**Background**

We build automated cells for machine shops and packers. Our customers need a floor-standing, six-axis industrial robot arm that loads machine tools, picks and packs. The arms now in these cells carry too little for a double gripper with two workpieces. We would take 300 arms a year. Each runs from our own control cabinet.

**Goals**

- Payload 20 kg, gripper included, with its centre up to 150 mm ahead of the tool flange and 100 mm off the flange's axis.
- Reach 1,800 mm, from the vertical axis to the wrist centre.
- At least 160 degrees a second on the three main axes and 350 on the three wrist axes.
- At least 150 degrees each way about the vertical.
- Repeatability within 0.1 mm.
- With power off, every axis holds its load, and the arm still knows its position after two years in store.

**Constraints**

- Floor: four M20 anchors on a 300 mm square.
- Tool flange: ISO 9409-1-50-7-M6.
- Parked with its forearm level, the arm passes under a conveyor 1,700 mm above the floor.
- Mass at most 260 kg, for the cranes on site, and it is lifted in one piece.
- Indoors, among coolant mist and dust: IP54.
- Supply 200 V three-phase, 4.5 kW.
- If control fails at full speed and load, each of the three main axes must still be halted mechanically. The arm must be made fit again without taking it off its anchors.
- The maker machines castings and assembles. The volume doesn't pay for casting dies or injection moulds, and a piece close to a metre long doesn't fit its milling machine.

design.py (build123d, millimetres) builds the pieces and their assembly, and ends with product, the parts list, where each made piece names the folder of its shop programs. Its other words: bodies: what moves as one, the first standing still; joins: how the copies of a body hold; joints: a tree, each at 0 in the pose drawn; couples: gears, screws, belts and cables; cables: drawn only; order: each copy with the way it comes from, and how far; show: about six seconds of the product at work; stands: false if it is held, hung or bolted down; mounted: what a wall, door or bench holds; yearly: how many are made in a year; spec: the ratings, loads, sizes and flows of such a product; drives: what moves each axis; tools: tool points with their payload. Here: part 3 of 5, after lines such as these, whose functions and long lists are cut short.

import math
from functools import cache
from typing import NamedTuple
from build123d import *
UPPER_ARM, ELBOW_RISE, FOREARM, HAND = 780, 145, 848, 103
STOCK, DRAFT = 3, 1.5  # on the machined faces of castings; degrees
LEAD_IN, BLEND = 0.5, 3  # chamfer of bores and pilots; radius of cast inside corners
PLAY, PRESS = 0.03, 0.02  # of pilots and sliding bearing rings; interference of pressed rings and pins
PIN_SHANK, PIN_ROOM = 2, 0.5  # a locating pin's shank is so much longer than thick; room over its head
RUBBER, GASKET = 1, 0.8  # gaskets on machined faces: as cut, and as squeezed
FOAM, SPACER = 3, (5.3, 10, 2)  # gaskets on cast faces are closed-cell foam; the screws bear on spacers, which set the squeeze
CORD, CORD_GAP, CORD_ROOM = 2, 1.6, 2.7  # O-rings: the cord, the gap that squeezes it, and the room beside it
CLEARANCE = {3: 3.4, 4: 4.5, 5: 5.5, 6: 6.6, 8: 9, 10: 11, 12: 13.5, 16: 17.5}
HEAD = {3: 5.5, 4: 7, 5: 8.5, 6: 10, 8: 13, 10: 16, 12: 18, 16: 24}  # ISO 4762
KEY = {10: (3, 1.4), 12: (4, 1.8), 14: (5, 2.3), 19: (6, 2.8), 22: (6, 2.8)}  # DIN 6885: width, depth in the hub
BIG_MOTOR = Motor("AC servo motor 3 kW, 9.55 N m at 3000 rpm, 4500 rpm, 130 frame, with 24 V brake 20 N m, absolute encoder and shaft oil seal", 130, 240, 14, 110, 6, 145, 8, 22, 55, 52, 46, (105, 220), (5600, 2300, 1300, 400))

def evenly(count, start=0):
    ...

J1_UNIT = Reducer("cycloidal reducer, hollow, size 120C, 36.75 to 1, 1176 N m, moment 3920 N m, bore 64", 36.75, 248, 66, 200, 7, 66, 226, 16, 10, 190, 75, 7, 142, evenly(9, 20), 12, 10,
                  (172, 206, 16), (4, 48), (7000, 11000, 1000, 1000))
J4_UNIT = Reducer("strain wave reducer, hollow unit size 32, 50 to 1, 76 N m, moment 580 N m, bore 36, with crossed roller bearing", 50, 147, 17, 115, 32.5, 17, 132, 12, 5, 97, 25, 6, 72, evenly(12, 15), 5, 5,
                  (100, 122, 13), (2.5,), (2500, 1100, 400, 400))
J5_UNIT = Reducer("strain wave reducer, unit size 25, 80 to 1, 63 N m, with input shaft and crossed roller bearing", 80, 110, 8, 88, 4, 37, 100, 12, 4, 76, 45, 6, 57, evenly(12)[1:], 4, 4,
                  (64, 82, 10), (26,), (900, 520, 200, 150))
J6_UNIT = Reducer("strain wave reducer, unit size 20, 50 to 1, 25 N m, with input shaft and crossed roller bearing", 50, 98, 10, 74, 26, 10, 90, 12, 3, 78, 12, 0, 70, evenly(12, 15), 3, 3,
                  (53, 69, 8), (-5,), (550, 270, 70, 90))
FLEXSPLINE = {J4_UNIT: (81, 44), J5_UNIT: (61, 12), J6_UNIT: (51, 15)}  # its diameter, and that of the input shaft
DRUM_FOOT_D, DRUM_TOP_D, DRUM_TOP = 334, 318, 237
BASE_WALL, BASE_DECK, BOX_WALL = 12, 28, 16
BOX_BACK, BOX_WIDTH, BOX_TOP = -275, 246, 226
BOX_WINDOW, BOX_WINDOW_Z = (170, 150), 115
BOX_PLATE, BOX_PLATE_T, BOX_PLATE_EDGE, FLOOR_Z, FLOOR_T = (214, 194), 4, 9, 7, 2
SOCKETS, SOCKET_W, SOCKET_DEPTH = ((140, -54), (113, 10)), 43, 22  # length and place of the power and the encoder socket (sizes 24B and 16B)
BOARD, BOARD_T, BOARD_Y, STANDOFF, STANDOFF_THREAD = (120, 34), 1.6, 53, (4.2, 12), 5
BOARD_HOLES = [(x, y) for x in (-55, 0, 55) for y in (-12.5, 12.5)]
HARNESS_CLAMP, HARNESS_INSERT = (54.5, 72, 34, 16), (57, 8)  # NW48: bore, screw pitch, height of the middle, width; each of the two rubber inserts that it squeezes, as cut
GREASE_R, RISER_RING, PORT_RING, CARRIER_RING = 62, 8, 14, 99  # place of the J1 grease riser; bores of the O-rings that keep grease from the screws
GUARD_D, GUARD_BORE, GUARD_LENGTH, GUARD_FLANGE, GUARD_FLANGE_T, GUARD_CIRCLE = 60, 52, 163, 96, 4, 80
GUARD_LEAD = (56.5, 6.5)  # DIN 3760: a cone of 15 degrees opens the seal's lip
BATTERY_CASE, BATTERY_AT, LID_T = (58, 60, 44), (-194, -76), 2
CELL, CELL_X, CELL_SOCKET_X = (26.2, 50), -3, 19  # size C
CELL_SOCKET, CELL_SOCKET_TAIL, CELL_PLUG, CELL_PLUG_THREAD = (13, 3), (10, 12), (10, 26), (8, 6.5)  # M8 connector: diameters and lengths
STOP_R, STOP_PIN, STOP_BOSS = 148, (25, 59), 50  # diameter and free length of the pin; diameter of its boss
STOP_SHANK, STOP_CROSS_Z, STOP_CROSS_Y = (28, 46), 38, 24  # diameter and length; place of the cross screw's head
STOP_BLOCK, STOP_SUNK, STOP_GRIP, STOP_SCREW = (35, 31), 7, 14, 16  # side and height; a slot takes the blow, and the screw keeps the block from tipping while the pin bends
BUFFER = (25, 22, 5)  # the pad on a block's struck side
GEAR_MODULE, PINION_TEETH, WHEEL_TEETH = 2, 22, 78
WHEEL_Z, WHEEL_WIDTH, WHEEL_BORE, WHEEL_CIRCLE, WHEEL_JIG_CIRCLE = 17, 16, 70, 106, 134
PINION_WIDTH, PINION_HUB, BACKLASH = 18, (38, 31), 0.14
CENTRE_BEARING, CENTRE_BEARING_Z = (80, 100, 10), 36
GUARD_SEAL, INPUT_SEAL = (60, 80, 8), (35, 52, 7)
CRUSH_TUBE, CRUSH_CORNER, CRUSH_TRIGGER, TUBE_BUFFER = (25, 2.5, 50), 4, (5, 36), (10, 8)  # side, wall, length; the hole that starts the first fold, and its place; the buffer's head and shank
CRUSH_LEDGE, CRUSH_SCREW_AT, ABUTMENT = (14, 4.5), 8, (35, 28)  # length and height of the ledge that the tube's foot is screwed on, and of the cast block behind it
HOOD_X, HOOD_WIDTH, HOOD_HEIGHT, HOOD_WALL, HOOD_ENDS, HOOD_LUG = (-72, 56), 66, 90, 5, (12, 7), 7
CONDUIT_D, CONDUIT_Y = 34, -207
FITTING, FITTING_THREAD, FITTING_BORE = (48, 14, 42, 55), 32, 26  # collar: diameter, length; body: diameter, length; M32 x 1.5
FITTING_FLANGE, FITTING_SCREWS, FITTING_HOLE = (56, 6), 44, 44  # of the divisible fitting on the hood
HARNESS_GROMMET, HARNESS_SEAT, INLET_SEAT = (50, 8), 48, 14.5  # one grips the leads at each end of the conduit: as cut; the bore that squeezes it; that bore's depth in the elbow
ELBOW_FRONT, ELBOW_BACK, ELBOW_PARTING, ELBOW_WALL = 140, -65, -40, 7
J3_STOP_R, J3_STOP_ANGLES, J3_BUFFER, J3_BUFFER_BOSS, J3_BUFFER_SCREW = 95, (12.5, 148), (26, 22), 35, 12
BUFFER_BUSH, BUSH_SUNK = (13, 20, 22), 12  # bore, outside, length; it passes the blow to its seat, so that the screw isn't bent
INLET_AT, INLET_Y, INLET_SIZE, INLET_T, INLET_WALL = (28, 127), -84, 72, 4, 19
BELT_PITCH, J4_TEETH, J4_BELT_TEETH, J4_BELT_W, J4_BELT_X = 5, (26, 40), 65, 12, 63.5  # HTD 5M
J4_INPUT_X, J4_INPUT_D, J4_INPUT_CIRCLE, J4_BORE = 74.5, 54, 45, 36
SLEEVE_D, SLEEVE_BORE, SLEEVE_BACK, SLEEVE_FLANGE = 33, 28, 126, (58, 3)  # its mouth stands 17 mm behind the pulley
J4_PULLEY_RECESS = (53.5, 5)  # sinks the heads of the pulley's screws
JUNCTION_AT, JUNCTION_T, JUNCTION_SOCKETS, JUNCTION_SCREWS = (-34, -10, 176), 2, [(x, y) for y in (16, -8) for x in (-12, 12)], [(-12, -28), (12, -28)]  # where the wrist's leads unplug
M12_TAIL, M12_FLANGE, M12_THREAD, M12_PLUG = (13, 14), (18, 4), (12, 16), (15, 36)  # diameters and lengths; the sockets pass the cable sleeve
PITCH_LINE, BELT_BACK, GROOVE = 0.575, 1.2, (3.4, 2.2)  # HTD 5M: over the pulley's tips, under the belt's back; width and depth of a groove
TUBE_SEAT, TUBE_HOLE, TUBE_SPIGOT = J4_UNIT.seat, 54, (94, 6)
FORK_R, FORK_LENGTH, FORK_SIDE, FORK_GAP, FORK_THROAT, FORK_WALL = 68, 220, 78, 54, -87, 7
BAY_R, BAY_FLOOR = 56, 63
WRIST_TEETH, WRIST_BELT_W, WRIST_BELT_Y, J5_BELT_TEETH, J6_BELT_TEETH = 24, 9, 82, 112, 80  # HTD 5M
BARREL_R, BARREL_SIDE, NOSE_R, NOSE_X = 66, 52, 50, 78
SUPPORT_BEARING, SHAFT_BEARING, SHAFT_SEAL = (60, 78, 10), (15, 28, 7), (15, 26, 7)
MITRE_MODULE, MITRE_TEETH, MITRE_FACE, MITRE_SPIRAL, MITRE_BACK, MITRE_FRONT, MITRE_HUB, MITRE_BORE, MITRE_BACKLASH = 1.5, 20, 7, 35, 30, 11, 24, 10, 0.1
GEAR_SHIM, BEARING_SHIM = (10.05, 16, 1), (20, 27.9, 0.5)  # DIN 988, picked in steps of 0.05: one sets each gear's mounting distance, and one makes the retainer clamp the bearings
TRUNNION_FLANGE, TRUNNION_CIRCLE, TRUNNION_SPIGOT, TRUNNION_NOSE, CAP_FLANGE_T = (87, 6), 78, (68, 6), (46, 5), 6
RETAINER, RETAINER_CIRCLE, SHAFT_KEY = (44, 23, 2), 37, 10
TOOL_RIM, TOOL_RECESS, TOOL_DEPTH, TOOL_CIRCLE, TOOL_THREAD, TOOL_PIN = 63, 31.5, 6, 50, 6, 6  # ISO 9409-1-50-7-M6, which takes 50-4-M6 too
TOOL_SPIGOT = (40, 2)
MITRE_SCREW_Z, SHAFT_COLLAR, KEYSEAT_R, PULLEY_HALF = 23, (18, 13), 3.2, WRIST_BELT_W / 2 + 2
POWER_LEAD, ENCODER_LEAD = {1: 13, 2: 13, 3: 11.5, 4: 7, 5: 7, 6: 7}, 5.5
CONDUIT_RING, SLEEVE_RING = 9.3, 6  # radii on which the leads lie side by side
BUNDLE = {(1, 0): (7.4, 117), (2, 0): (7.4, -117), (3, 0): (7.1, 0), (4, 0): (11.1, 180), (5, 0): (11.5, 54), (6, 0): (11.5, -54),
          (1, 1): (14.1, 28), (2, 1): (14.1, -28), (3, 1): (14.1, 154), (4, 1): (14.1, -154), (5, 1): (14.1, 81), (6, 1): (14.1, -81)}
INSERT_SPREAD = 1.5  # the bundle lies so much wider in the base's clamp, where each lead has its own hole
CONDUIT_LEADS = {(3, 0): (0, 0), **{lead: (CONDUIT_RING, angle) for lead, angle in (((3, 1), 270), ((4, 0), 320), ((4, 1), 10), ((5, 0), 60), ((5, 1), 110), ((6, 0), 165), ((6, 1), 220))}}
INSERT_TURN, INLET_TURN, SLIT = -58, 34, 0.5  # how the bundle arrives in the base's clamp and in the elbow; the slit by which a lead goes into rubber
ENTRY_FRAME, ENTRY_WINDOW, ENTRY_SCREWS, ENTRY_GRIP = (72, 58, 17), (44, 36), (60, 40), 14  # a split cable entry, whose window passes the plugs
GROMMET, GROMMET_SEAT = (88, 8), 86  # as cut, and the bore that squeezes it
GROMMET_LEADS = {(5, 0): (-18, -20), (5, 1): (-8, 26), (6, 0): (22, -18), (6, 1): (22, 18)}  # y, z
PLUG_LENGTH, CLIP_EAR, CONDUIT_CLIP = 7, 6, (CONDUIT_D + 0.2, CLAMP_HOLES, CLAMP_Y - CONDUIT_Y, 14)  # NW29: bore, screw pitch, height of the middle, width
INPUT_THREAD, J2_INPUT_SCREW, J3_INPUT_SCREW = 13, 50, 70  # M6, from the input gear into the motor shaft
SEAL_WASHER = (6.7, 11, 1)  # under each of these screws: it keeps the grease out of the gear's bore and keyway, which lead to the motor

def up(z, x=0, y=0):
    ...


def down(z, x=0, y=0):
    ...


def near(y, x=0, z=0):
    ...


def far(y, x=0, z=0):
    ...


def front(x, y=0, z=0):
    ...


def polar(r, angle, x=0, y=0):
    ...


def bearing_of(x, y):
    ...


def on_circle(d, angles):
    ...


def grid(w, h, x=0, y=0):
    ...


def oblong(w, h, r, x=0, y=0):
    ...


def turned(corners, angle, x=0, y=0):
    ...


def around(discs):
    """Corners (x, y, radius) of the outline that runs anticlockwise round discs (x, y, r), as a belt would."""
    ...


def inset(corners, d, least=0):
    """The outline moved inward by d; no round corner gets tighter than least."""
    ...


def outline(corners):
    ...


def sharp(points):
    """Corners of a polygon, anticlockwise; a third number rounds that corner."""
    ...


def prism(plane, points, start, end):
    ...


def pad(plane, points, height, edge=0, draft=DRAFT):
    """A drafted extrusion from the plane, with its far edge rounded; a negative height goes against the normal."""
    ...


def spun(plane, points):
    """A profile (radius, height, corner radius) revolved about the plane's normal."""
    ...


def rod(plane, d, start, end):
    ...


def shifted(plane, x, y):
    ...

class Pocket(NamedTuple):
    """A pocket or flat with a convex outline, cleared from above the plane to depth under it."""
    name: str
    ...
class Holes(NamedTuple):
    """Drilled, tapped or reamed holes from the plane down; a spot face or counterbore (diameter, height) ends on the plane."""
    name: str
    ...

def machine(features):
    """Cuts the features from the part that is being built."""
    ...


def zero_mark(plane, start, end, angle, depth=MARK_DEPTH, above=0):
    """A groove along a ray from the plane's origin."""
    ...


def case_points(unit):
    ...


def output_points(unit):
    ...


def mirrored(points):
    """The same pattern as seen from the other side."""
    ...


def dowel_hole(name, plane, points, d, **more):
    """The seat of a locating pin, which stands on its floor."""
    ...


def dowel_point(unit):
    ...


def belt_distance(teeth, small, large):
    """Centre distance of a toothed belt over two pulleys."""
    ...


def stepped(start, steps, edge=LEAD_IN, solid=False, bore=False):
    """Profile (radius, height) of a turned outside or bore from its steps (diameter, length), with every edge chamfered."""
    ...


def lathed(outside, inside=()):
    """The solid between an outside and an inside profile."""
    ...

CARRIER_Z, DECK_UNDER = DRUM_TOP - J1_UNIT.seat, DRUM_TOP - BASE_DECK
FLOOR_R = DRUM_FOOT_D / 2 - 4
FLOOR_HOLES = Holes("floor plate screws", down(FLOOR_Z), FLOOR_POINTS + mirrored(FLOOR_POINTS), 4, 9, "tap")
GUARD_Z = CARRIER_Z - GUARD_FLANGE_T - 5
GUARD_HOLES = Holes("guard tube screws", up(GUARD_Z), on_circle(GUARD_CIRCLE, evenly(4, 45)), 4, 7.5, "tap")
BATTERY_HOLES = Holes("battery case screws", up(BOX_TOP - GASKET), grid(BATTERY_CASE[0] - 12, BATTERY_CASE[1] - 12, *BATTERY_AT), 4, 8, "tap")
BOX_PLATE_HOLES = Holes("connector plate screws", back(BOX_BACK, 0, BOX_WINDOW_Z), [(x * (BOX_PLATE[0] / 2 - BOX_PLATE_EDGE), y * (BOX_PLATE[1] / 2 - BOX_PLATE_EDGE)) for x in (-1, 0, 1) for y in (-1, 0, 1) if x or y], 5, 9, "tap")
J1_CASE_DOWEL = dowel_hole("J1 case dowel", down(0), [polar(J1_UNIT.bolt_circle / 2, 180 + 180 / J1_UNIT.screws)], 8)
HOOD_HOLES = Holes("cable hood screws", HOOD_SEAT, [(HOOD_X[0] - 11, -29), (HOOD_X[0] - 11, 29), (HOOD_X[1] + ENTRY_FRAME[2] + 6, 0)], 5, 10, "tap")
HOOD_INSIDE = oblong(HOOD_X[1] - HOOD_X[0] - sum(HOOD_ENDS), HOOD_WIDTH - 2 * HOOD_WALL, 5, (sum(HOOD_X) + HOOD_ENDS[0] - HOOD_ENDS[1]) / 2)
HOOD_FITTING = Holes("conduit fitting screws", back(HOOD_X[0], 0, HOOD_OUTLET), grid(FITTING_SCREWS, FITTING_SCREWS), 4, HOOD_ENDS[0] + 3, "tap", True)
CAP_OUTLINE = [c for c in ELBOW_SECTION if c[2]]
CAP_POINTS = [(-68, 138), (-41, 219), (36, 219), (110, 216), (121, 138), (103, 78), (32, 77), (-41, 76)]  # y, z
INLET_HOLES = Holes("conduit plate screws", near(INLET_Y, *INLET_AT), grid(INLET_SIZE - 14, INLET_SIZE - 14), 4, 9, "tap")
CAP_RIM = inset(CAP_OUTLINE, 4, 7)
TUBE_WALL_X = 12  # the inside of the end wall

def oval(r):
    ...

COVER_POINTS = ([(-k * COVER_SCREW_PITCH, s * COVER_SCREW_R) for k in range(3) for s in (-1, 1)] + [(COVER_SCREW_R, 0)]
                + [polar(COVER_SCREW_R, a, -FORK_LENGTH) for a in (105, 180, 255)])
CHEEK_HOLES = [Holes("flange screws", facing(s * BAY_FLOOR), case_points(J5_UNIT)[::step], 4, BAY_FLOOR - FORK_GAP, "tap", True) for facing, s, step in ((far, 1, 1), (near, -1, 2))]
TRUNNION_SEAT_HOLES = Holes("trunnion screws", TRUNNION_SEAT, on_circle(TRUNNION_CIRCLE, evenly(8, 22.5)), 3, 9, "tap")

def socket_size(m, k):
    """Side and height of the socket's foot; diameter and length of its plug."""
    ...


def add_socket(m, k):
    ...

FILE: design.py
def motor_encoder(m):
    r, start = m.frame / 2 - 3, m.encoder - m.length
    with BuildPart() as cap:
        add(spun(Plane.XY, [(0, -m.length), (r - 1, -m.length, 3), (r, start), (r - 3, start), (r - 4, 3 - m.length), (0, 3 - m.length)]))
        add(spun(Plane.XY, [(m.shaft / 2 + 0.05, start), (m.shaft / 2 + 0.05, start - 9), (0, start - 9), (0, 3 - m.length), (r / 2 + 3, 3 - m.length), (r / 2 + 3, start)]))
        add_socket(m, 1)
        add([rod(shifted(Plane.XY, *p), 0.1 * m.frame, -m.length, -m.length + 0.4 * m.encoder) for p in on_circle(2 * r, evenly(6, 30))], mode=Mode.SUBTRACT)
    return cap.part


def motor_plug(m, k, longer=0):
    """A keyed plug with a coupling nut; it sits on z = 0."""
    d, length = socket_size(m, k)[2], socket_size(m, k)[3] + longer
    with BuildPart() as plug:
        add(spun(Plane.XY, [(d / 2 - 2.5, 0), (d / 2, 0), (d / 2, length, 1.5), (0, length), (0, 6), (d / 2 - 2.5, 6)]))
    return plug.part


# ================================================================ reducers (bought)
def ring(bore, outside, start, end):
    return spun(Plane.XY, [(bore / 2, start), (outside / 2, start), (outside / 2, end), (bore / 2, end)])


def counterbore(u):
    """Height of the face that the case screws bear on; those of J5 come from behind and stand proud."""
    return 0 if u is J5_UNIT else u.thick - u.screw - 0.5


def output_holes(u):
    return Holes("output", up(u.face), output_points(u), u.output_screw, min(2 * u.output_screw + 3, u.face - 5), "tap")


def reducer_case(u):
    bore, outside, width = u.bearing
    head, front_z = u.output + 8 * bool(u.seat), u.bearing_z[-1] + width
    with BuildPart() as case:
        add(spun(Plane.XY, stepped(-u.below, [(u.body - PLAY, u.below), (u.flange, u.thick)] + [(u.body - PLAY, u.above - u.thick)] * (u.above > u.thick), solid=True)))
        if u in FLEXSPLINE:  # closed behind, with the circular spline inside
            spline, shaft = FLEXSPLINE[u]
            add([rod(Plane.XY, shaft + 0.1, -u.below, 0), rod(Plane.XY, spline + 1, 3 - u.below, u.above), rod(Plane.XY, min(outside - 5, u.body - 6), u.bearing_z[0] - 3, u.above)], mode=Mode.SUBTRACT)
        else:
            add(rod(Plane.XY, bore + 16, -u.below, u.above), mode=Mode.SUBTRACT)
        add([rod(Plane.XY, outside, z, z + width) for z in u.bearing_z] + [rod(Plane.XY, head + 1, front_z - 0.5, u.above)], mode=Mode.SUBTRACT)
        seat = counterbore(u) or u.thick
        machine([Holes("case screws", up(seat), case_points(u), CLEARANCE[u.screw], seat, through=True, spot=(HEAD[u.screw] + 0.8, u.screw + 1) if counterbore(u) else ())])
        if u is J1_UNIT:
            add(rod(up(0, -u.bolt_circle / 2), J1_CASE_DOWEL.d, 0, J1_CASE_DOWEL.d + PIN_ROOM), mode=Mode.SUBTRACT)
    return case.part


def main_bearing(u):
    """One row of the angular contact pair, or the crossed roller ring; it stands on z = 0."""
    bore, outside, width = u.bearing
    with BuildPart() as bearing:
        add(ring(bore, outside, 0, width))
        middle = (bore + outside) / 2
        add([ring(middle - 2, middle + 2, z, z + 1.5) for z in (0, width - 1.5)], mode=Mode.SUBTRACT)
    return bearing.part


def reducer_output(u):
    """The carrier with its two cycloid discs, or the flange with its flexspline cup."""
    bore, _, width = u.bearing
    rear, front_z, r = u.bearing_z[0] - 0.1, u.bearing_z[-1] + width + 0.1, (u.output - PLAY) / 2
    collar = [(r + 4, front_z), (r + 4, u.face - u.seat - 0.2), (r, u.face - u.seat - 0.2)] if u.seat else [(r, front_z)]
    with BuildPart() as output:
        add(spun(Plane.XY, [(0, rear - 2), (bore / 2 + 3, rear - 2), (bore / 2 + 3, rear), (bore / 2 - 0.05, rear), (bore / 2 - 0.05, front_z), *collar,
                            (r, u.face - LEAD_IN), (r - LEAD_IN, u.face), (0, u.face)]))
        if u in FLEXSPLINE:
            spline, shaft = FLEXSPLINE[u]
            add(ring(spline - 1.6, spline, 3.5 - u.below, rear - 1))
            add(rod(Plane.XY, shaft + 0.1, rear - 2, rear + 7), mode=Mode.SUBTRACT)
        else:
            middle, disc = (rear + front_z) / 2, (front_z - rear) / 2 - width - 3
            add([ring(bore - 1, bore + 15, middle + way, middle + way * (disc + 1)) for way in (-1, 1)])
            add(rod(Plane.XY, 85 if u is J1_UNIT else INPUT_SEAL[0] + 2, rear - 2, u.face - 24), mode=Mode.SUBTRACT)
        add(rod(Plane.XY, {J1_UNIT: GUARD_D + 4, J4_UNIT: J4_BORE, J6_UNIT: TOOL_SPIGOT[0], J5_UNIT: 30}.get(u, 12), u.face - 2.5 if u in (J5_UNIT, J6_UNIT) else rear - 2, u.face), mode=Mode.SUBTRACT)
        tapped = output_holes(u)
        add([rod(up(0, *p), tapped.d, u.face - tapped.depth, u.face) for p in tapped.points] + [rod(up(0, *dowel_point(u)[0]), u.dowel, u.face - u.dowel - PIN_ROOM, u.face)], mode=Mode.SUBTRACT)
        if u is J1_UNIT:
            add(rod(up(0, GREASE_R), 6, rear - 2, u.face), mode=Mode.SUBTRACT)
    return output.part


WHEEL_POINTS, J4_PULLEY_POINTS = on_circle(WHEEL_CIRCLE, evenly(8, 22.5)), on_circle(J4_INPUT_CIRCLE, evenly(6, 30))
J1_INPUT_HOLES = Holes("centre gear screws", down(-WHEEL_Z), WHEEL_POINTS, 5, 12, "tap", True)
J4_INPUT_HOLES = Holes("pulley screws", down(J4_INPUT_X - ELBOW_FRONT), J4_PULLEY_POINTS, 4, 8.5, "tap")


def make_j1_reducer_input():
    """A hollow spur gear that drives the crankshafts, with a flange for the centre gear."""
    with BuildPart() as gear:
        add(spun(Plane.XY, stepped(-WHEEL_Z - 4, [(WHEEL_BORE - PLAY, 4), (WHEEL_CIRCLE + 14, 12), (84, 30)], solid=True)))
        Hole(GUARD_D / 2 + 2)
        machine([J1_INPUT_HOLES])
    return gear.part


def keyway(shaft, start, end):
    width, deep = KEY[shaft]
    return prism(Plane.XY, grid(shaft / 2 + deep, width + 0.03, (shaft / 2 + deep) / 2), start, end)


def shaft_key(shaft, middle, length):
    width, high = KEY[shaft]
    return prism(front(0), oblong(width, length, width / 2 - 0.01, 0, middle), 0, shaft / 2 + high - 0.3)


def input_gear_end(motor, screw):
    return motor.shaft_length + screw - INPUT_THREAD - SEAL_WASHER[2]


def input_gear(motor, screw):
    """In the motor's coordinates: a hub on the shaft, with the seal's track, and the pinion that drives the crankshafts."""
    start, end = motor.pilot_length + 1.5, input_gear_end(motor, screw)
    with BuildPart() as gear:
        add(spun(Plane.XY, stepped(start, [(INPUT_SEAL[0], motor.shaft_length + 5 - start), (24, end - motor.shaft_length - 21), (INPUT_SEAL[0] - 1, 16)], 1, True)))
        Hole(CLEARANCE[6] / 2)
        add([rod(Plane.XY, motor.shaft, start, motor.shaft_length), keyway(motor.shaft, start, motor.shaft_length)], mode=Mode.SUBTRACT)
    return gear.part


def keyseat(z):
    """For a parallel key in a shaft of the mitre gears' bore."""
    width = KEY[MITRE_BORE][0]
    return Pocket("keyseat", front(KEYSEAT_R), oblong(width, SHAFT_KEY, width / 2 - 0.01, 0, z), 0, MITRE_BORE / 2 - KEYSEAT_R)


MITRE_SEAT = MITRE_BACK + GEAR_SHIM[2]  # the shoulders that the two mitre gears are shimmed against
MITRE_STUB = (MITRE_BORE - 0.02, MITRE_SEAT - MITRE_FRONT - 0.5)


def wave_generator(u, back_z):
    """With its input shaft, which ends at back_z; that of J6 is stepped for its mitre gear."""
    (spline, shaft), stub = FLEXSPLINE[u], MITRE_STUB[1] * (u is J6_UNIT)
    with BuildPart() as generator:
        add(spun(Plane.XY, stepped(back_z, [MITRE_STUB] * bool(stub) + [(shaft, 3.5 - u.below - back_z - stub), (spline - 2.2, 9)], solid=True)))
        add(rod(Plane.XY, shaft, 4 - u.below, u.bearing_z[0] + 6))
        if u is J4_UNIT:
            add(spun(Plane.XY, stepped(back_z, [(J4_INPUT_D - PLAY, 10)], solid=True)))
            Hole(J4_BORE / 2)
            add([rod(up(0, *p), 4, back_z, back_z + J4_INPUT_HOLES.depth) for p in J4_PULLEY_POINTS], mode=Mode.SUBTRACT)
        elif u is J5_UNIT:
            add(shaft_key(shaft, back_z + PULLEY_HALF, SHAFT_KEY))
        else:
            machine([keyseat(MITRE_SCREW_Z - NOSE_X)])
    return generator.part

# ================================================================ gears, pulleys and belts
def flank(module, teeth, radius, backlash=BACKLASH):
    """Half the angle that an involute tooth (20 degrees) takes up at this radius, in degrees."""
    pitch, pressure = module * teeth / 2, math.radians(20)
    slant = math.acos(min(1, pitch * math.cos(pressure) / radius))
    return math.degrees(math.pi / 2 / teeth - backlash / 4 / pitch + math.tan(pressure) - pressure - math.tan(slant) + slant)


def spur_outline(teeth):
    pitch = GEAR_MODULE * teeth / 2
    root, tip, base = pitch - 1.25 * GEAR_MODULE, pitch + GEAR_MODULE, pitch * math.cos(math.radians(20))
    radii = [max(base, root) + (tip - max(base, root)) * k ** 1.5 / 8 for k in range(5)]
    with BuildSketch() as gear:
        with BuildLine():
            for angle in evenly(teeth):
                rise, fall = ([polar(r, angle + side * flank(GEAR_MODULE, teeth, r)) for r in radii] for side in (-1, 1))
                feet = [polar(root, a + side * flank(GEAR_MODULE, teeth, root)) for a, side in ((angle, -1), (angle, 1), (angle + 360 / teeth, -1))]
                Spline(*rise)
                ThreePointArc(rise[-1], polar(tip, angle), fall[-1])
                Spline(*fall)
                ThreePointArc(feet[1], polar(root, angle + 180 / teeth), feet[2])
                if base > root:
                    Line(feet[0], rise[0])
                    Line(fall[0], feet[1])
        make_face()
    return gear.sketch


def mitre_gear(hand):
    """Bought, with spiral teeth; hand is 1 or -1, and the apex of the pitch cone is the origin. The left hand gear has a gap at its keyway, the right hand one a tooth."""
    cone, slant = MITRE_MODULE * MITRE_TEETH / math.sqrt(2), math.sqrt(0.5)
    heel, toe = cone / slant, (cone - MITRE_FACE) / slant  # radius + height on the two end cones
    tip, hub = (cone - MITRE_MODULE) / cone / 2, heel - MITRE_HUB / 2  # the tip cone's share of that sum in height; where the hub starts
    heights = [MITRE_MODULE * k for k in (-1.25, -0.6, 0, 0.5, 1.1)]
    side = [((cone + h) / (cone - h), 180 / MITRE_TEETH - flank(MITRE_MODULE, MITRE_TEETH / slant, cone + h + 0.06, MITRE_BACKLASH) / slant) for h in heights]

    def gap(z):
        twist = [hand * math.degrees(math.tan(math.radians(MITRE_SPIRAL)) / slant * math.log(z * math.hypot(1, spread) / (cone - MITRE_FACE / 2))) for spread, _ in side]
        return Wire.make_polygon([(*polar(spread * z, turn + way * half), z) for way in (-1, 1) for (spread, half), turn in list(zip(side, twist))[::-way]])

    cut = Solid.make_loft([gap(tip * toe - 0.5 + (hub - tip * toe) * k / 6) for k in range(7)])
    with BuildPart() as gear:
        add(spun(Plane.XY, [(0, MITRE_FRONT), (toe - MITRE_FRONT, MITRE_FRONT), ((1 - tip) * toe, tip * toe), ((1 - tip) * heel, tip * heel), (MITRE_HUB / 2, hub),
                            (MITRE_HUB / 2, MITRE_BACK - LEAD_IN), (MITRE_HUB / 2 - LEAD_IN, MITRE_BACK), (0, MITRE_BACK)]))
        add([cut.rotate(Axis.Z, angle) for angle in evenly(MITRE_TEETH, 90 * (1 + hand) / MITRE_TEETH)], mode=Mode.SUBTRACT)
        Hole(MITRE_BORE / 2)
        add([keyway(MITRE_BORE, 0, MITRE_BACK), rod(front(0, 0, MITRE_SCREW_Z), 4, 0, MITRE_HUB)], mode=Mode.SUBTRACT)
    return gear.part


def pulley_radius(teeth):
    return teeth * BELT_PITCH / math.tau - PITCH_LINE


def grooves(teeth, turn=0):
    """The outlines of a pulley's grooves."""
    return [turned(oblong(8, GROOVE[0], GROOVE[0] / 2 - 0.01, pulley_radius(teeth) - GROOVE[1] + 4), angle) for angle in evenly(teeth, turn)]


def timing_pulley(teeth, belt, bore, flanged=True):
    """Bought, with a keyway and a set screw between the teeth; z = 0 is the middle of the belt. The motor's pulley guides the belt, which slides on and off the plain one."""
    r, half = pulley_radius(teeth), belt / 2 + (1 if flanged else 2)
    with BuildPart() as pulley:
        Cylinder(r, 2 * half)
        add([prism(Plane.XY, groove, -half, half) for groove in grooves(teeth)], mode=Mode.SUBTRACT)
        if flanged:
            add([rod(Plane.XY, 2 * r + 4.5, way * half, way * (half + 1)) for way in (-1, 1)])
        Hole(bore / 2)
        add([keyway(bore, -30, 30), rod(front(0), 4, 0, r + 1)], mode=Mode.SUBTRACT)
    return pulley.part


def timing_belt(teeth, small, large, width):
    """HTD 5M, bought; it lies round a small pulley at the origin and a large one on the x axis."""
    distance, (r1, r2) = belt_distance(teeth, small, large), (n * BELT_PITCH / math.tau for n in (small, large))
    lean = math.asin((r2 - r1) / distance)
    wrap, run = r1 * (math.pi / 2 - lean), distance * math.cos(lean)

    def point(s, h):  # s along the pitch line from behind the small pulley, h outside it
        s, side = (s, 1) if 0 <= s <= teeth * BELT_PITCH / 2 else (abs(s) if s < 0 else teeth * BELT_PITCH - s, -1)
        angle = math.pi - min(s, wrap) / r1 - max(s - wrap - run, 0) / r2
        share = min(max(s - wrap, 0) / run, 1)
        x, y = polar(r1 + (r2 - r1) * share + h, math.degrees(angle), distance * share)
        return x, side * y

    with BuildSketch() as inside:
        with BuildLine():
            for s in (k * BELT_PITCH for k in range(teeth)):
                ThreePointArc(point(s - 1.5, 0.04 - PITCH_LINE), point(s, -PITCH_LINE - 2), point(s + 1.5, 0.04 - PITCH_LINE))
                Line(point(s + 1.5, 0.04 - PITCH_LINE), point(s + BELT_PITCH - 1.5, 0.04 - PITCH_LINE))
        make_face()
    with BuildPart() as belt:
        add(prism(Plane.XY, around([(0, 0, r1 + BELT_BACK), (distance, 0, r2 + BELT_BACK)]), -width / 2, width / 2))
        extrude(inside.sketch, amount=width, both=True, mode=Mode.SUBTRACT)
    return belt.part


# ================================================================ bearings, seals and fasteners (bought)
def bearing_ring(size, outer):
    bore, outside, width = size
    middle, ball = (bore + outside) / 4, (outside - bore) / 4
    with BuildPart() as part:
        if size == SHAFT_BEARING:
            add(ring(19.6, outside, 0, width) if outer else ring(bore, 19.2, 0, width))
        else:
            low, high = (middle + 0.3 * ball, outside / 2) if outer else (bore / 2, middle - 0.3 * ball)
            add(spun(Plane.XY, [(r, z, 0.4) for r, z in grid(high - low, width, (low + high) / 2, width / 2)]))
            with Locations((0, 0, width / 2)):
                if outer:
                    with PolarLocations(middle, 28):
                        Sphere(ball / 2)
                else:
                    Torus(middle, ball / 2 + 0.04, mode=Mode.SUBTRACT)
    return part.part


def shaft_seal(size):
    """DIN 3760 type A; its closed side lies on z = 0."""
    r, h, w = size[0] / 2, (size[1] - size[0]) / 2, size[2]
    case = [(0.93, 0), (1, 0.1), (1, 0.9), (0.93, 1), (0.76, 1), (0.72, 0.95), (0.72, 0.28)]
    lip = [(0.3, 0.28), (0.25, 0.42), (0.3, 0.56), (0.41, 0.66), (0.36, 0.88), (0.3, 0.95), (0.23, 0.95), (0, 0.76), (0, 0.68), (0.2, 0.28), (0.22, 0)]
    with BuildPart() as seal:
        add(spun(Plane.XY, [(r + a * h, b * w) for a, b in case] + [(r + a * w, b * w) for a, b in lip]))
    return seal.part


@cache
def o_ring(bore):
    with BuildPart() as seal:
        Torus((bore + CORD) / 2, CORD / 2)
    return seal.part


def hexagon(flats):
    return on_circle(flats / math.cos(math.radians(30)), evenly(6))


@cache
def screw(standard, d, length):
    """ISO 4762 cap screw, ISO 7380 button head screw or ISO 4026 set screw."""
    key, top, head = {"ISO4762": ({3: 2.5, 4: 3, 5: 4, 6: 5, 8: 6, 10: 8, 12: 10, 16: 14}[d], d, [(HEAD[d] / 2, 0), (HEAD[d] / 2, 0.9 * d), (HEAD[d] / 2 - 0.1 * d, d)]),
                      "ISO7380": (0.62 * d, 0.55 * d, [(0.95 * d, 0), (0.95 * d, 0.08 * d), (0.75 * d, 0.36 * d), (0.4 * d, 0.55 * d)]), "ISO4026": (d / 2, 0, [])}[standard]
    with BuildPart() as part:
        add(spun(Plane.XY, [(0, -length), (0.4 * d, -length), (d / 2, 0.1 * d - length), (d / 2, 0), *head, (0, top)]))
        add(prism(up(top), hexagon(key), -0.45 * d, 0), mode=Mode.SUBTRACT)
    return part.part


@cache
def dowel(d):
    """A diamond pin: the shank is pressed in, and the head bears across y only, so that it clocks a part which a pilot centres."""
    with BuildPart() as pin:
        add(spun(Plane.XY, stepped(-d - PIN_SHANK, [(d + PRESS, d + PIN_SHANK), (d - PLAY, d)], 0.1 * d, True)))
        for angle in (0, 180):
            add(prism(Plane.XY, turned([(0.38 * d, 0), (0.1 * d, -0.6 * d), (d, 0), (0.1 * d, 0.6 * d)], angle), 0, d), mode=Mode.SUBTRACT)
    return pin.part


@cache
def bush(bore, outside, length):
    """A washer or a spacer."""
    with BuildPart() as part:
        Cylinder(outside / 2, length, align=(Align.CENTER, Align.CENTER, Align.MIN))
        Hole(bore / 2)
    return part.part


def make_standoff():
    with BuildPart() as standoff:
        Cylinder(STANDOFF[0] / 2, STANDOFF[1], align=(Align.CENTER, Align.CENTER, Align.MIN))
        with Locations((0, 0, STANDOFF[1])):
            Hole(1.5, STANDOFF_THREAD)
    return standoff.part


def make_parallel_key():
    """DIN 6885 A; it lies along z, as in a shaft."""
    with BuildPart() as key:
        add(shaft_key(MITRE_BORE, 0, SHAFT_KEY))
        split(bisect_by=front(KEYSEAT_R))
    return key.part


def pipe_plug(d):
    """DIN 906, with its top on z = 0."""
    with BuildPart() as plug:
        add(spun(Plane.XY, stepped(-PLUG_LENGTH, [(d, PLUG_LENGTH)], solid=True)))
        add(prism(Plane.XY, hexagon(d / 2), -4, 0), mode=Mode.SUBTRACT)
    return plug.part


def make_buffer():
    """It is stuck on with z = 0."""
    with BuildPart() as buffer:
        add(pad(Plane.XY, oblong(*BUFFER[:2], 2), BUFFER[2], 1, 0))
    return buffer.part


def make_round_buffer():
    """A sleeve that is stretched by 3 % over its bush."""
    r = 0.97 * BUFFER_BUSH[1] / 2
    with BuildPart() as buffer:
        add(spun(Plane.XY, [(r, 0), (J3_BUFFER[0] / 2, 0), (J3_BUFFER[0] / 2, J3_BUFFER[1], 2), (r, J3_BUFFER[1])]))
    return buffer.part


def make_tube_buffer():
    """Its head lies on z = 0."""
    (side, wall, _), (head, shank) = CRUSH_TUBE, TUBE_BUFFER
    with BuildPart() as buffer:
        add(pad(Plane.XY, oblong(side, side, CRUSH_CORNER), head, 1, 0))
        add(pad(Plane.XY, oblong(side - 2 * wall + 0.1, side - 2 * wall + 0.1, CRUSH_CORNER - wall), -shank, 1, 0))
    return buffer.part


# ================================================================ electrical parts (bought)
def socket_points(length):
    return grid(length - 10, 32)


def socket_window(length, y=0):
    return oblong(length - 28, 35, 2, 0, y)


def panel_socket(length):
    """A bulkhead housing with its contact insert and its keying rib; z = 0 is the face that lies on its gasket."""
    with BuildPart() as socket:
        add([prism(Plane.XY, oblong(length, SOCKET_W, 4), 0, 5), prism(Plane.XY, oblong(length - 20, SOCKET_W - 3, 5), 5, 29), prism(Plane.XY, oblong(length - 30, 33, 2), -SOCKET_DEPTH - GASKET, 0)])
        add(prism(Plane.XY, oblong(length - 26, SOCKET_W - 9, 3), 8, 29), mode=Mode.SUBTRACT)
        add([prism(Plane.XY, oblong(length - 36, 25, 2), 8, 25), prism(Plane.XY, grid(4, 5, length / 2 - 22, 14), 8, 25)])
        add([rod(near(0, s * (length / 2 - 30), 18), 6, way * (SOCKET_W / 2 - 2), way * (SOCKET_W / 2 + 1)) for s in (-1, 1) for way in (-1, 1)])  # studs for the locking levers
        with Locations(Plane.XY.offset(25)), GridLocations(12, 7, (length - 40) // 12, 3):
            Hole(1.6, 8)
        with Locations(*socket_points(length)):
            Hole(CLEARANCE[4] / 2)
    return socket.part


def socket_gasket(length):
    return flat(oblong(length, SOCKET_W, 4), RUBBER, [(CLEARANCE[4], socket_points(length))], [socket_window(length)])


def make_earth_lug():
    with BuildPart() as lug:
        add(prism(Plane.XY, around([(0, 0, 5), (0, -13, 3)]), 0, 1))
        add(rod(near(0, 0, 2.5), 4.5, 8, 16))
        Hole(2.65)
    return lug.part


def make_backup_cell():
    with BuildPart() as cell:
        add(spun(Plane.XY, stepped(-CELL[1] / 2, [CELL], 1, True)))
    return cell.part


def make_cell_socket():
    """Its thread points to -z."""
    with BuildPart() as socket:
        add(spun(Plane.XY, stepped(-CELL_SOCKET_TAIL[1], [CELL_SOCKET_TAIL, CELL_SOCKET], 0.4, True)))
        add(ring(5.4, CELL_PLUG_THREAD[0], CELL_SOCKET[1] - 7, CELL_SOCKET[1]), mode=Mode.SUBTRACT)
    return socket.part


def make_cell_plug():
    """z = 0 is the face that it is screwed down on."""
    with BuildPart() as plug:
        add(spun(Plane.XY, stepped(-CELL_PLUG_THREAD[1], [CELL_PLUG_THREAD, (CELL_PLUG[0], CELL_PLUG[1] - CELL_PLUG_THREAD[1])], 0.4, True)))
        add(rod(Plane.XY, 5.6, -CELL_PLUG_THREAD[1], 0.5), mode=Mode.SUBTRACT)
    return plug.part


def make_junction_socket():
    """M12, moulded on its lead; z = 0 is the face that lies on the back of the plate."""
    with BuildPart() as socket:
        add(spun(Plane.XY, stepped(-M12_TAIL[1] - M12_FLANGE[1], [M12_TAIL, M12_FLANGE, M12_THREAD], solid=True)))
    return socket.part


PLUG_THREAD = 8


def make_junction_plug():
    with BuildPart() as plug:
        add(spun(Plane.XY, stepped(0, [(M12_PLUG[0], M12_PLUG[1] - 12), (M12_PLUG[0] - 3, 12)], 0.6, True)))
        add(rod(Plane.XY, M12_THREAD[0], 0, PLUG_THREAD), mode=Mode.SUBTRACT)
    return plug.part


def lead_size(axis, k):
    return ENCODER_LEAD if k else POWER_LEAD[axis]


def entry_frame(leads):
    """It closes round the finished leads and grips them."""
    long, wide, high = ENTRY_FRAME
    with BuildPart() as frame:
        add(pad(Plane.XY, oblong(long, wide, 4), high, 1, 0))
        add(prism(Plane.XY, oblong(*ENTRY_WINDOW, 1), high - 1, high), mode=Mode.SUBTRACT)
        for lead, point in leads.items():
            with Locations(point):
                Hole(lead_size(*lead) / 2 + 0.05)
        machine([Holes("screws", up(ENTRY_GRIP), grid(*ENTRY_SCREWS), CLEARANCE[4], ENTRY_GRIP, through=True, spot=(8, high))])
    return frame.part


def lock_nut(d):
    with BuildPart() as nut:
        add(prism(Plane.XY, hexagon(d + 4), 0, 5))
        Hole(d / 2)
    return nut.part


def make_conduit_fitting():
    """Straight, for the conduit; its thread points to -z."""
    collar, collar_length, body, length = FITTING
    with BuildPart() as fitting:
        add(spun(Plane.XY, stepped(-11, [(FITTING_THREAD, 11), (collar, collar_length), (body, length - collar_length)], 1, True)))
        Hole(FITTING_BORE / 2)
        add(rod(Plane.XY, CONDUIT_D + 0.5, length - 28, length), mode=Mode.SUBTRACT)
    return fitting.part


def make_flange_fitting():
    """Divisible, so that it closes round the finished harness."""
    side, thick = FITTING_FLANGE
    with BuildPart() as fitting:
        add([prism(Plane.XY, oblong(side, side, 5), 0, thick), spun(Plane.XY, stepped(0, [FITTING[2:]], 1, True))])
        Hole(FITTING_BORE / 2)
        add(rod(Plane.XY, CONDUIT_D + 0.5, FITTING[3] - 28, FITTING[3]), mode=Mode.SUBTRACT)
        with Locations(*HOOD_FITTING.points):
            Hole(CLEARANCE[4] / 2)
    return fitting.part


def clamp_half(size, cap):
    """The saddle or the cap of a closed clamp."""
    d, pitch, middle, width = size
    bore = near(0, 0, middle)
    with BuildPart() as half:
        if cap:
            add(rod(bore, 1.14 * d, -width / 2, width / 2))
            split(bisect_by=up(middle))
        add(prism(up(middle), oblong(pitch + 12, width, 6), *((0, CLIP_EAR) if cap else (-middle, 0))))
        add(rod(bore, d, -width, width), mode=Mode.SUBTRACT)
        with GridLocations(pitch, 1, 2, 1):
            Hole(CLEARANCE[5] / 2)
    return half.part


# ================================================================ turned and sawn pieces
GUARD_SHANK = GUARD_Z - DECK_UNDER + GUARD_FLANGE_T


def guard_outside(stock=0):
    """Stock stays on the shank, where the seal runs, for the grinder."""
    steps = [(GUARD_D - PLAY, GUARD_Z - DECK_UNDER), (GUARD_FLANGE, GUARD_FLANGE_T), (GUARD_D + 2 * stock, GUARD_LENGTH - GUARD_SHANK)]
    return stepped(0, steps, 1)[:-2] + [(GUARD_D / 2 + stock, GUARD_LENGTH - GUARD_LEAD[1]), (GUARD_LEAD[0] / 2, GUARD_LENGTH)]


GUARD_INSIDE = stepped(0, [(GUARD_BORE, GUARD_LENGTH)], 1, bore=True)
GUARD_SCREW_HOLES = Holes("screw holes", up(GUARD_SHANK), GUARD_HOLES.points, CLEARANCE[4], GUARD_FLANGE_T, through=True)


def make_guard_tube():
    with BuildPart() as tube:
        add(lathed(guard_outside(), GUARD_INSIDE))
        machine([GUARD_SCREW_HOLES])
    return tube.part


WHEEL_LENGTH = CENTRE_BEARING_Z + CENTRE_BEARING[2] - WHEEL_Z
WHEEL_SCREW_HOLES = Holes("screw holes", up(WHEEL_WIDTH - 5.5), WHEEL_POINTS, CLEARANCE[5], WHEEL_WIDTH - 5.5, through=True, spot=(10, 5.5))
WHEEL_JIG_HOLES = Holes("jig holes", up(WHEEL_WIDTH), on_circle(WHEEL_JIG_CIRCLE, evenly(4, 45)), 8, WHEEL_WIDTH, through=True)


def centre_gear_blank(stock=0):
    """Outside and inside; stock stays on the journal and in the bore for the grinder. The teeth are cut on the ground bore."""
    steps = [(GEAR_MODULE * (WHEEL_TEETH + 2), WHEEL_WIDTH), (CENTRE_BEARING[0] + 6, CENTRE_BEARING_Z - WHEEL_Z - WHEEL_WIDTH), (CENTRE_BEARING[0] + PRESS + 2 * stock, CENTRE_BEARING[2])]
    return stepped(0, steps), stepped(0, [(WHEEL_BORE - 2 * stock, WHEEL_LENGTH)], bore=True)


def make_centre_gear():
    with BuildPart() as gear:
        add(lathed(*centre_gear_blank()))
        extrude(spur_outline(WHEEL_TEETH), amount=WHEEL_LENGTH, mode=Mode.INTERSECT)
        machine([WHEEL_SCREW_HOLES, WHEEL_JIG_HOLES])
    return gear.part


PINION_LENGTH = PINION_WIDTH + PINION_HUB[1]


def make_pinion():  # bought
    with BuildPart() as pinion:
        add(lathed(stepped(0, [PINION_HUB, (GEAR_MODULE * (PINION_TEETH + 2), PINION_WIDTH)]), stepped(0, [(BIG_MOTOR.shaft, PINION_LENGTH)], bore=True)))
        extrude(spur_outline(PINION_TEETH), amount=PINION_LENGTH, mode=Mode.INTERSECT)
        add(keyway(BIG_MOTOR.shaft, 0, PINION_LENGTH), mode=Mode.SUBTRACT)
    return pinion.part


# A cone leads from the pin to its thicker shank, so that it bends outside the boss.
STOP_PIN_STEPS = stepped(-STOP_PIN[1], [STOP_PIN, (STOP_SHANK[0] - 2 * PLAY, STOP_SHANK[1])], 1.5)
STOP_PIN_OUTSIDE = STOP_PIN_STEPS[:2] + [(STOP_PIN[0] / 2, -3), (STOP_SHANK[0] / 2 - PLAY, 0)] + STOP_PIN_STEPS[-2:]
STOP_PIN_HOLE = Holes("cross screw", far(STOP_SHANK[0] / 2, 0, STOP_CROSS_Z), [(0, 0)], 6, STOP_SHANK[0], "tap", True)
CENTRE_DEPTH = 4  # the 60 degree centre in its tip


def make_stop_pin():
    with BuildPart() as pin:
        add(lathed(STOP_PIN_OUTSIDE))
        add(spun(up(-STOP_PIN[1]), [(0, 0), (CENTRE_DEPTH * math.tan(math.radians(30)), 0), (0, CENTRE_DEPTH)]), mode=Mode.SUBTRACT)
        machine([STOP_PIN_HOLE])
    return pin.part


CRUSH_HOLES = [Holes("trigger", front(CRUSH_TUBE[0] / 2, 0, CRUSH_TRIGGER[1]), [(0, 0)], CRUSH_TRIGGER[0], CRUSH_TUBE[0], through=True),
               Holes("way in for the screw", front(CRUSH_TUBE[0] / 2, 0, CRUSH_SCREW_AT), [(0, 0)], HEAD[5] + 1, CRUSH_TUBE[1], through=True),
               Holes("screw hole", front(CRUSH_TUBE[1] - CRUSH_TUBE[0] / 2, 0, CRUSH_SCREW_AT), [(0, 0)], CLEARANCE[5], CRUSH_TUBE[1], through=True)]


def make_crush_tube():
    """It stands on its abutment with z = 0."""
    side, wall, length = CRUSH_TUBE
    with BuildPart() as tube:
        with BuildSketch():
            RectangleRounded(side, side, CRUSH_CORNER)
            RectangleRounded(side - 2 * wall, side - 2 * wall, CRUSH_CORNER - wall, mode=Mode.SUBTRACT)
        extrude(amount=length)
        machine(CRUSH_HOLES)
    return tube.part


BUSH_OUTSIDE, BUSH_INSIDE = stepped(0, [(BUFFER_BUSH[1] - PLAY, BUFFER_BUSH[2])]), stepped(0, [(BUFFER_BUSH[0], BUFFER_BUSH[2])], 0.3, bore=True)


def make_buffer_bush():
    with BuildPart() as part:
        add(lathed(BUSH_OUTSIDE, BUSH_INSIDE))
    return part.part


STOP_BLOCK_HOLE = Holes("screw hole", up(STOP_GRIP), [(0, 0)], CLEARANCE[STOP_SCREW], STOP_GRIP, through=True, spot=(HEAD[STOP_SCREW] + 1, STOP_BLOCK[1] - STOP_GRIP))


def make_stop_block():
    with BuildPart() as block:
        Box(STOP_BLOCK[0], STOP_BLOCK[0], STOP_BLOCK[1], align=(Align.CENTER, Align.CENTER, Align.MIN))
        machine([STOP_BLOCK_HOLE])
    return block.part


J4_PULLEY_HALF, J4_PULLEY_GRIP = J4_BELT_W / 2 + 1, J4_INPUT_X - J4_BELT_X + J4_BELT_W / 2 + 1
J4_PULLEY_OUTSIDE = stepped(0, [(round(2 * pulley_radius(J4_TEETH[1]), 1), 2 * J4_PULLEY_HALF), (J4_INPUT_D + 3.5, J4_PULLEY_GRIP + 2 - 2 * J4_PULLEY_HALF)], 0.3)
J4_PULLEY_INSIDE = stepped(0, [J4_PULLEY_RECESS, (J4_BORE, J4_PULLEY_GRIP - J4_PULLEY_RECESS[1]), (J4_INPUT_D, 2)], bore=True)
J4_PULLEY_HOLES = Holes("screw holes", down(J4_PULLEY_RECESS[1]), J4_PULLEY_POINTS, CLEARANCE[4], J4_PULLEY_GRIP - J4_PULLEY_RECESS[1], through=True)
J4_GROOVES = grooves(J4_TEETH[1], 180 / J4_TEETH[1])


def make_j4_pulley():
    with BuildPart() as pulley:
        add(lathed(J4_PULLEY_OUTSIDE, J4_PULLEY_INSIDE))
        add([prism(Plane.XY, groove, 0, 2 * J4_PULLEY_HALF) for groove in J4_GROOVES], mode=Mode.SUBTRACT)
        machine([J4_PULLEY_HOLES])
    return pulley.part


SLEEVE_OUTSIDE = stepped(-SLEEVE_BACK, [(SLEEVE_D, SLEEVE_BACK + 0.3), (SLEEVE_FLANGE[0] - 0.4, SLEEVE_FLANGE[1] - 0.3), (TUBE_HOLE + 0.1, TUBE_WALL_X - SLEEVE_FLANGE[1])])
SLEEVE_INSIDE = stepped(-SLEEVE_BACK, [(SLEEVE_BORE, SLEEVE_BACK + TUBE_WALL_X)], 1, bore=True)


def make_cable_sleeve():
    """Lines the fast hollow shaft of J4 and reaches out past its pulley; its flange is shut in between the reducer's output and the forearm tube."""
    with BuildPart() as sleeve:
        add(lathed(SLEEVE_OUTSIDE, SLEEVE_INSIDE))
    return sleeve.part


TRUNNION_Y = -FORK_GAP - GUARD_SEAL[2] - SUPPORT_BEARING[2]  # its outer face
JOURNAL = -BARREL_SIDE - TRUNNION_Y
TRUNNION_LENGTH = JOURNAL + TRUNNION_FLANGE[1] + TRUNNION_SPIGOT[1] + TRUNNION_NOSE[1]
SHAFT_SEAT = 2 * SHAFT_BEARING[2] + SHAFT_COLLAR[1] + BEARING_SHIM[2]
TRUNNION_OUTSIDE = stepped(0, [(SUPPORT_BEARING[0] - PLAY, JOURNAL), TRUNNION_FLANGE, (TRUNNION_SPIGOT[0] - PLAY, TRUNNION_SPIGOT[1]), TRUNNION_NOSE])
TRUNNION_INSIDE = stepped(0, [SHAFT_SEAL[1:], (RETAINER[1], TRUNNION_LENGTH - SHAFT_SEAT - SHAFT_SEAL[2]), (SHAFT_BEARING[1], SHAFT_SEAT)], bore=True)
TRUNNION_HOLES = Holes("screw holes", down(JOURNAL + 3.2), TRUNNION_SEAT_HOLES.points, CLEARANCE[3], TRUNNION_FLANGE[1] - 3.2, through=True, spot=(6.5, 3.2))
RETAINER_HOLES = Holes("retainer screws", up(TRUNNION_LENGTH), on_circle(RETAINER_CIRCLE, evenly(4, 45)), 3, 7, "tap")


def make_trunnion():
    """The wrist body's hollow journal, in which the cross shaft runs."""
    with BuildPart() as trunnion:
        add(lathed(TRUNNION_OUTSIDE, TRUNNION_INSIDE))
        machine([TRUNNION_HOLES, RETAINER_HOLES])
    return trunnion.part


SPACER_OUTSIDE = stepped(0, [(SHAFT_BEARING[1] - 0.1, SHAFT_COLLAR[1])], 0.3)
SPACER_INSIDE = stepped(0, [(SHAFT_BEARING[1] - 4, SHAFT_COLLAR[1])], 0.3, bore=True)


def make_bearing_spacer():
    """It lies between the outer rings, and is as long as the cross shaft's collar."""
    with BuildPart() as spacer:
        add(lathed(SPACER_OUTSIDE, SPACER_INSIDE))
    return spacer.part


CAP_LIP = 1.5
CAP_BOSS = -TRUNNION_Y - BAY_FLOOR - CAP_FLANGE_T + CAP_LIP
BEARING_CAP_OUTSIDE = stepped(0, [(J5_UNIT.body - PLAY, BAY_FLOOR - FORK_GAP), (J5_UNIT.flange, CAP_FLANGE_T), (J5_UNIT.body, CAP_BOSS)])
BEARING_CAP_INSIDE = stepped(0, [GUARD_SEAL[1:], (SUPPORT_BEARING[1] - PRESS, SUPPORT_BEARING[2]), (SUPPORT_BEARING[1] - 5, CAP_LIP)], bore=True)
BEARING_CAP_HOLES = Holes("screw holes", up(BAY_FLOOR - FORK_GAP + CAP_FLANGE_T), CHEEK_HOLES[1].points, CLEARANCE[4], CAP_FLANGE_T, through=True)


def make_bearing_cap():
    with BuildPart() as cap:
        add(lathed(BEARING_CAP_OUTSIDE, BEARING_CAP_INSIDE))
        machine([BEARING_CAP_HOLES])
    return cap.part


# The cross shaft's z is the distance from the wrist centre. A bearing sits against each side of its collar, and the seal runs beyond the outer one.
COLLAR_Z = -TRUNNION_Y - TRUNNION_LENGTH + SHAFT_BEARING[2]
TRACK_END, PULLEY_Z = 1 - TRUNNION_Y, WRIST_BELT_Y - PULLEY_HALF
KEY_Z = (MITRE_SCREW_Z, WRIST_BELT_Y)
KEYSEATS = [keyseat(z) for z in KEY_Z]


def cross_shaft_outside(stock=0):
    """Stock stays on the bearing seats and the seal's track for the grinder; a cone leads the seal's lip on."""
    seat = SHAFT_BEARING[0] + PRESS / 2 + 2 * stock
    steps = stepped(MITRE_SEAT - MITRE_STUB[1], [MITRE_STUB, (seat, COLLAR_Z - MITRE_SEAT), SHAFT_COLLAR, (seat, PULLEY_Z - COLLAR_Z - SHAFT_COLLAR[1]), (MITRE_STUB[0], 2 * PULLEY_HALF)])
    return steps[:-5] + [(seat / 2, TRACK_END), (SHAFT_SEAL[0] / 2 - 1, PULLEY_Z)] + steps[-3:]


def make_cross_shaft():
    with BuildPart() as shaft:
        add(lathed(cross_shaft_outside()))
        machine(KEYSEATS)
    return shaft.part


FLANGE_T = HAND - NOSE_X - J6_UNIT.face
FLANGE_PLATE, FLANGE_SUNK = FLANGE_T - TOOL_DEPTH, 3.2  # the screw heads lie under the foot of the rim
FLANGE_OUTSIDE = stepped(-TOOL_SPIGOT[1], [(TOOL_SPIGOT[0] - PLAY, TOOL_SPIGOT[1]), (J6_UNIT.output, FLANGE_PLATE), (TOOL_RIM - 0.02, TOOL_DEPTH)])
FLANGE_RECESS = [(0, FLANGE_PLATE), (TOOL_RECESS / 2, FLANGE_PLATE), (TOOL_RECESS / 2, FLANGE_T - LEAD_IN), (TOOL_RECESS / 2 + LEAD_IN, FLANGE_T)]
FLANGE_SCREW_HOLES = Holes("screw holes", up(FLANGE_PLATE - FLANGE_SUNK), output_points(J6_UNIT), CLEARANCE[3], FLANGE_PLATE - FLANGE_SUNK, through=True, spot=(6, FLANGE_SUNK))
FLANGE_DOWEL = dowel_hole("J6 output dowel", down(0), mirrored(dowel_point(J6_UNIT)), J6_UNIT.dowel, port=J6_UNIT.dowel + PIN_SHANK)
FLANGE_CUTS = [FLANGE_SCREW_HOLES, FLANGE_DOWEL, zero_mark(up(FLANGE_PLATE), TOOL_RIM / 2 + 2, J6_UNIT.output / 2 + 3, 90),
               Holes("tool screws", up(FLANGE_T), on_circle(TOOL_CIRCLE, evenly(8, 90)[1:]), TOOL_THREAD, FLANGE_T, "tap", True),
               Holes("tool pin", up(FLANGE_T), [(0, TOOL_CIRCLE / 2)], TOOL_PIN, FLANGE_T, "ream", True)]


def make_tool_flange():
    with BuildPart() as flange:
        add(lathed(FLANGE_OUTSIDE, [(0, -TOOL_SPIGOT[1])] + FLANGE_RECESS))
        machine(FLANGE_CUTS)
    return flange.part


# ================================================================ pieces cut from sheet
def flat(corners, thickness, holes=(), windows=()):
    """A plate on z = 0 with round holes (diameter, points) and windows."""
    with BuildPart() as plate:
        with BuildSketch():
            add(Face(outline(sharp(corners))))
            for window in windows:
                add(Face(outline(sharp(window))), mode=Mode.SUBTRACT)
            for d, points in holes:
                with Locations(*points):
                    Circle(d / 2, mode=Mode.SUBTRACT)
        extrude(amount=thickness)
    return plate.part


def floor_sheet(thickness, rim_only):
    with BuildPart() as sheet:
        with BuildSketch():
            Circle(FLOOR_R + 6)
            with Locations((BOX_BACK / 2 + 1, 0)):
                RectangleRounded(-BOX_BACK, BOX_WIDTH - 2, 8)
            if rim_only:
                Circle(DRUM_FOOT_D / 2 - BASE_WALL, mode=Mode.SUBTRACT)
                with Locations((BOX_BACK / 2 + BOX_WALL, 0)):
                    RectangleRounded(-BOX_BACK, BOX_WIDTH - 2 * BASE_WALL, 14, mode=Mode.SUBTRACT)
            with Locations(*FLOOR_HOLES.points):
                Circle(CLEARANCE[4] / 2 + 0.25, mode=Mode.SUBTRACT)
        extrude(amount=thickness)
    return sheet.part


def make_floor_plate():
    return floor_sheet(FLOOR_T, False)


def make_floor_gasket():
    return floor_sheet(RUBBER, True)


SOCKET_HOLES = Holes("socket screws", up(BOX_PLATE_T), [(x, y + at) for length, at in SOCKETS for x, y in socket_points(length)], 4, BOX_PLATE_T, "tap", True)
STANDOFF_HOLES = Holes("standoffs", up(BOX_PLATE_T), [(x, y + BOARD_Y) for x, y in BOARD_HOLES], STANDOFF[0], BOX_PLATE_T, through=True)
CONNECTOR_PLATE_DRILLED = [SOCKET_HOLES, STANDOFF_HOLES]

def make_connector_plate():
    holes = [(CLEARANCE[5], BOX_PLATE_HOLES.points)] + [(h.d, h.points) for h in CONNECTOR_PLATE_DRILLED]
    return flat(oblong(*BOX_PLATE, 8), BOX_PLATE_T, holes, [socket_window(*socket) for socket in SOCKETS])


def make_connector_gasket():
    return flat(oblong(*BOX_PLATE, 8), FOAM, [(SPACER[1] + 0.5, BOX_PLATE_HOLES.points)], [oblong(BOX_WINDOW[0] + 2, BOX_WINDOW[1] + 2, 14)])


def make_hood_gasket():  # its ears lie round the spacers
    (rear, y), (nose, _) = HOOD_HOLES.points[1:]
    ear, end, half = SPACER[1] / 2 + 3, HOOD_X[1] + STOCK, HOOD_WIDTH / 2
    side = [(nose + ear, ear, 6), (end, ear, 3), (end, half, 7), (rear + 2 * ear, half, 3), (rear + ear, y + ear, 3), (rear - ear, y + ear, 7)]
    return flat(side + [(u, -v, r) for u, v, r in side[::-1]], FOAM, [(SPACER[1] + 0.4, HOOD_HOLES.points)], [HOOD_INSIDE])


def make_conduit_gasket():
    return flat(oblong(INLET_SIZE, INLET_SIZE, 4), RUBBER, [(CLEARANCE[4], INLET_HOLES.points), (HARNESS_SEAT + 1, [(0, 0)])])


def make_rear_cover_gasket():
    return flat(CAP_RIM, RUBBER, [(CLEARANCE[4], CAP_POINTS)], [inset(CAP_OUTLINE, 16, 8)])


def make_wrist_gasket():
    return flat(oval(FORK_R - 0.5), RUBBER, [(CLEARANCE[4], COVER_POINTS)], [oval(BAY_R)])


BATTERY_POINTS = [(x - BATTERY_AT[0], y - BATTERY_AT[1]) for x, y in BATTERY_HOLES.points]


def make_battery_lid():
    return flat(oblong(*BATTERY_CASE[:2], 4), LID_T, [(CLEARANCE[4], BATTERY_POINTS)])


def make_battery_lid_gasket():
    return flat(oblong(*BATTERY_CASE[:2], 4), RUBBER, [(CLEARANCE[4], BATTERY_POINTS)])


def make_battery_foot_gasket():
    return flat(oblong(*BATTERY_CASE[:2], 4), RUBBER, [(CLEARANCE[4], BATTERY_POINTS), (CELL_SOCKET[0] + 1, [(CELL_SOCKET_X, 0)])])


def make_conduit_plate():
    return flat(oblong(INLET_SIZE, INLET_SIZE, 4), INLET_T, [(CLEARANCE[4], INLET_HOLES.points), (FITTING_THREAD + 0.5, [(0, 0)])])


def make_junction_plate():
    side = [(25, 28, 4), (25, -20, 4), (19, -34, 4)]
    return flat(side + [(-x, y, r) for x, y, r in side[::-1]], JUNCTION_T, [(CLEARANCE[4], JUNCTION_SCREWS), (M12_THREAD[0] + 0.4, JUNCTION_SOCKETS)])


def slit_disc(size, leads):
    """A rubber disc with a hole for each lead, which goes in by a slit. The holes close on the leads when the rim is squeezed."""
    with BuildPart() as disc:
        with BuildSketch():
            Circle(size[0] / 2)
            for lead, point in leads.items():
                with Locations(point):
                    Circle(lead_size(*lead) / 2 + 0.05, mode=Mode.SUBTRACT)
                    Rectangle(size[0], SLIT, bearing_of(*point), (Align.MIN, Align.CENTER), mode=Mode.SUBTRACT)
        extrude(amount=size[1])
    return disc.part


def make_lead_grommet():
    """Grips the four wrist leads in the fork, so that J4 twists no plug."""
    return slit_disc(GROMMET, GROMMET_LEADS)


INSERT_LEADS = {lead: polar(INSERT_SPREAD * r, angle) for lead, (r, angle) in BUNDLE.items()}


def make_harness_insert():
    """Grips all twelve leads in the base's clamp, so that J1 twists no contact."""
    return slit_disc(HARNESS_INSERT, INSERT_LEADS)


def make_harness_grommet():
    """It opens at one slit, closes round the seven outer leads of the conduit, and presses them on the middle one."""
    with BuildPart() as grommet:
        with BuildSketch():
            Circle(HARNESS_GROMMET[0] / 2)
            Circle(CONDUIT_RING, mode=Mode.SUBTRACT)
            for lead, place in CONDUIT_LEADS.items():
                with Locations(polar(*place)):
                    Circle(lead_size(*lead) / 2 + 0.05, mode=Mode.SUBTRACT)
            Rectangle(HARNESS_GROMMET[0], SLIT, CONDUIT_LEADS[6, 0][1], (Align.MIN, Align.CENTER), mode=Mode.SUBTRACT)
        extrude(amount=HARNESS_GROMMET[1])
    return grommet.part
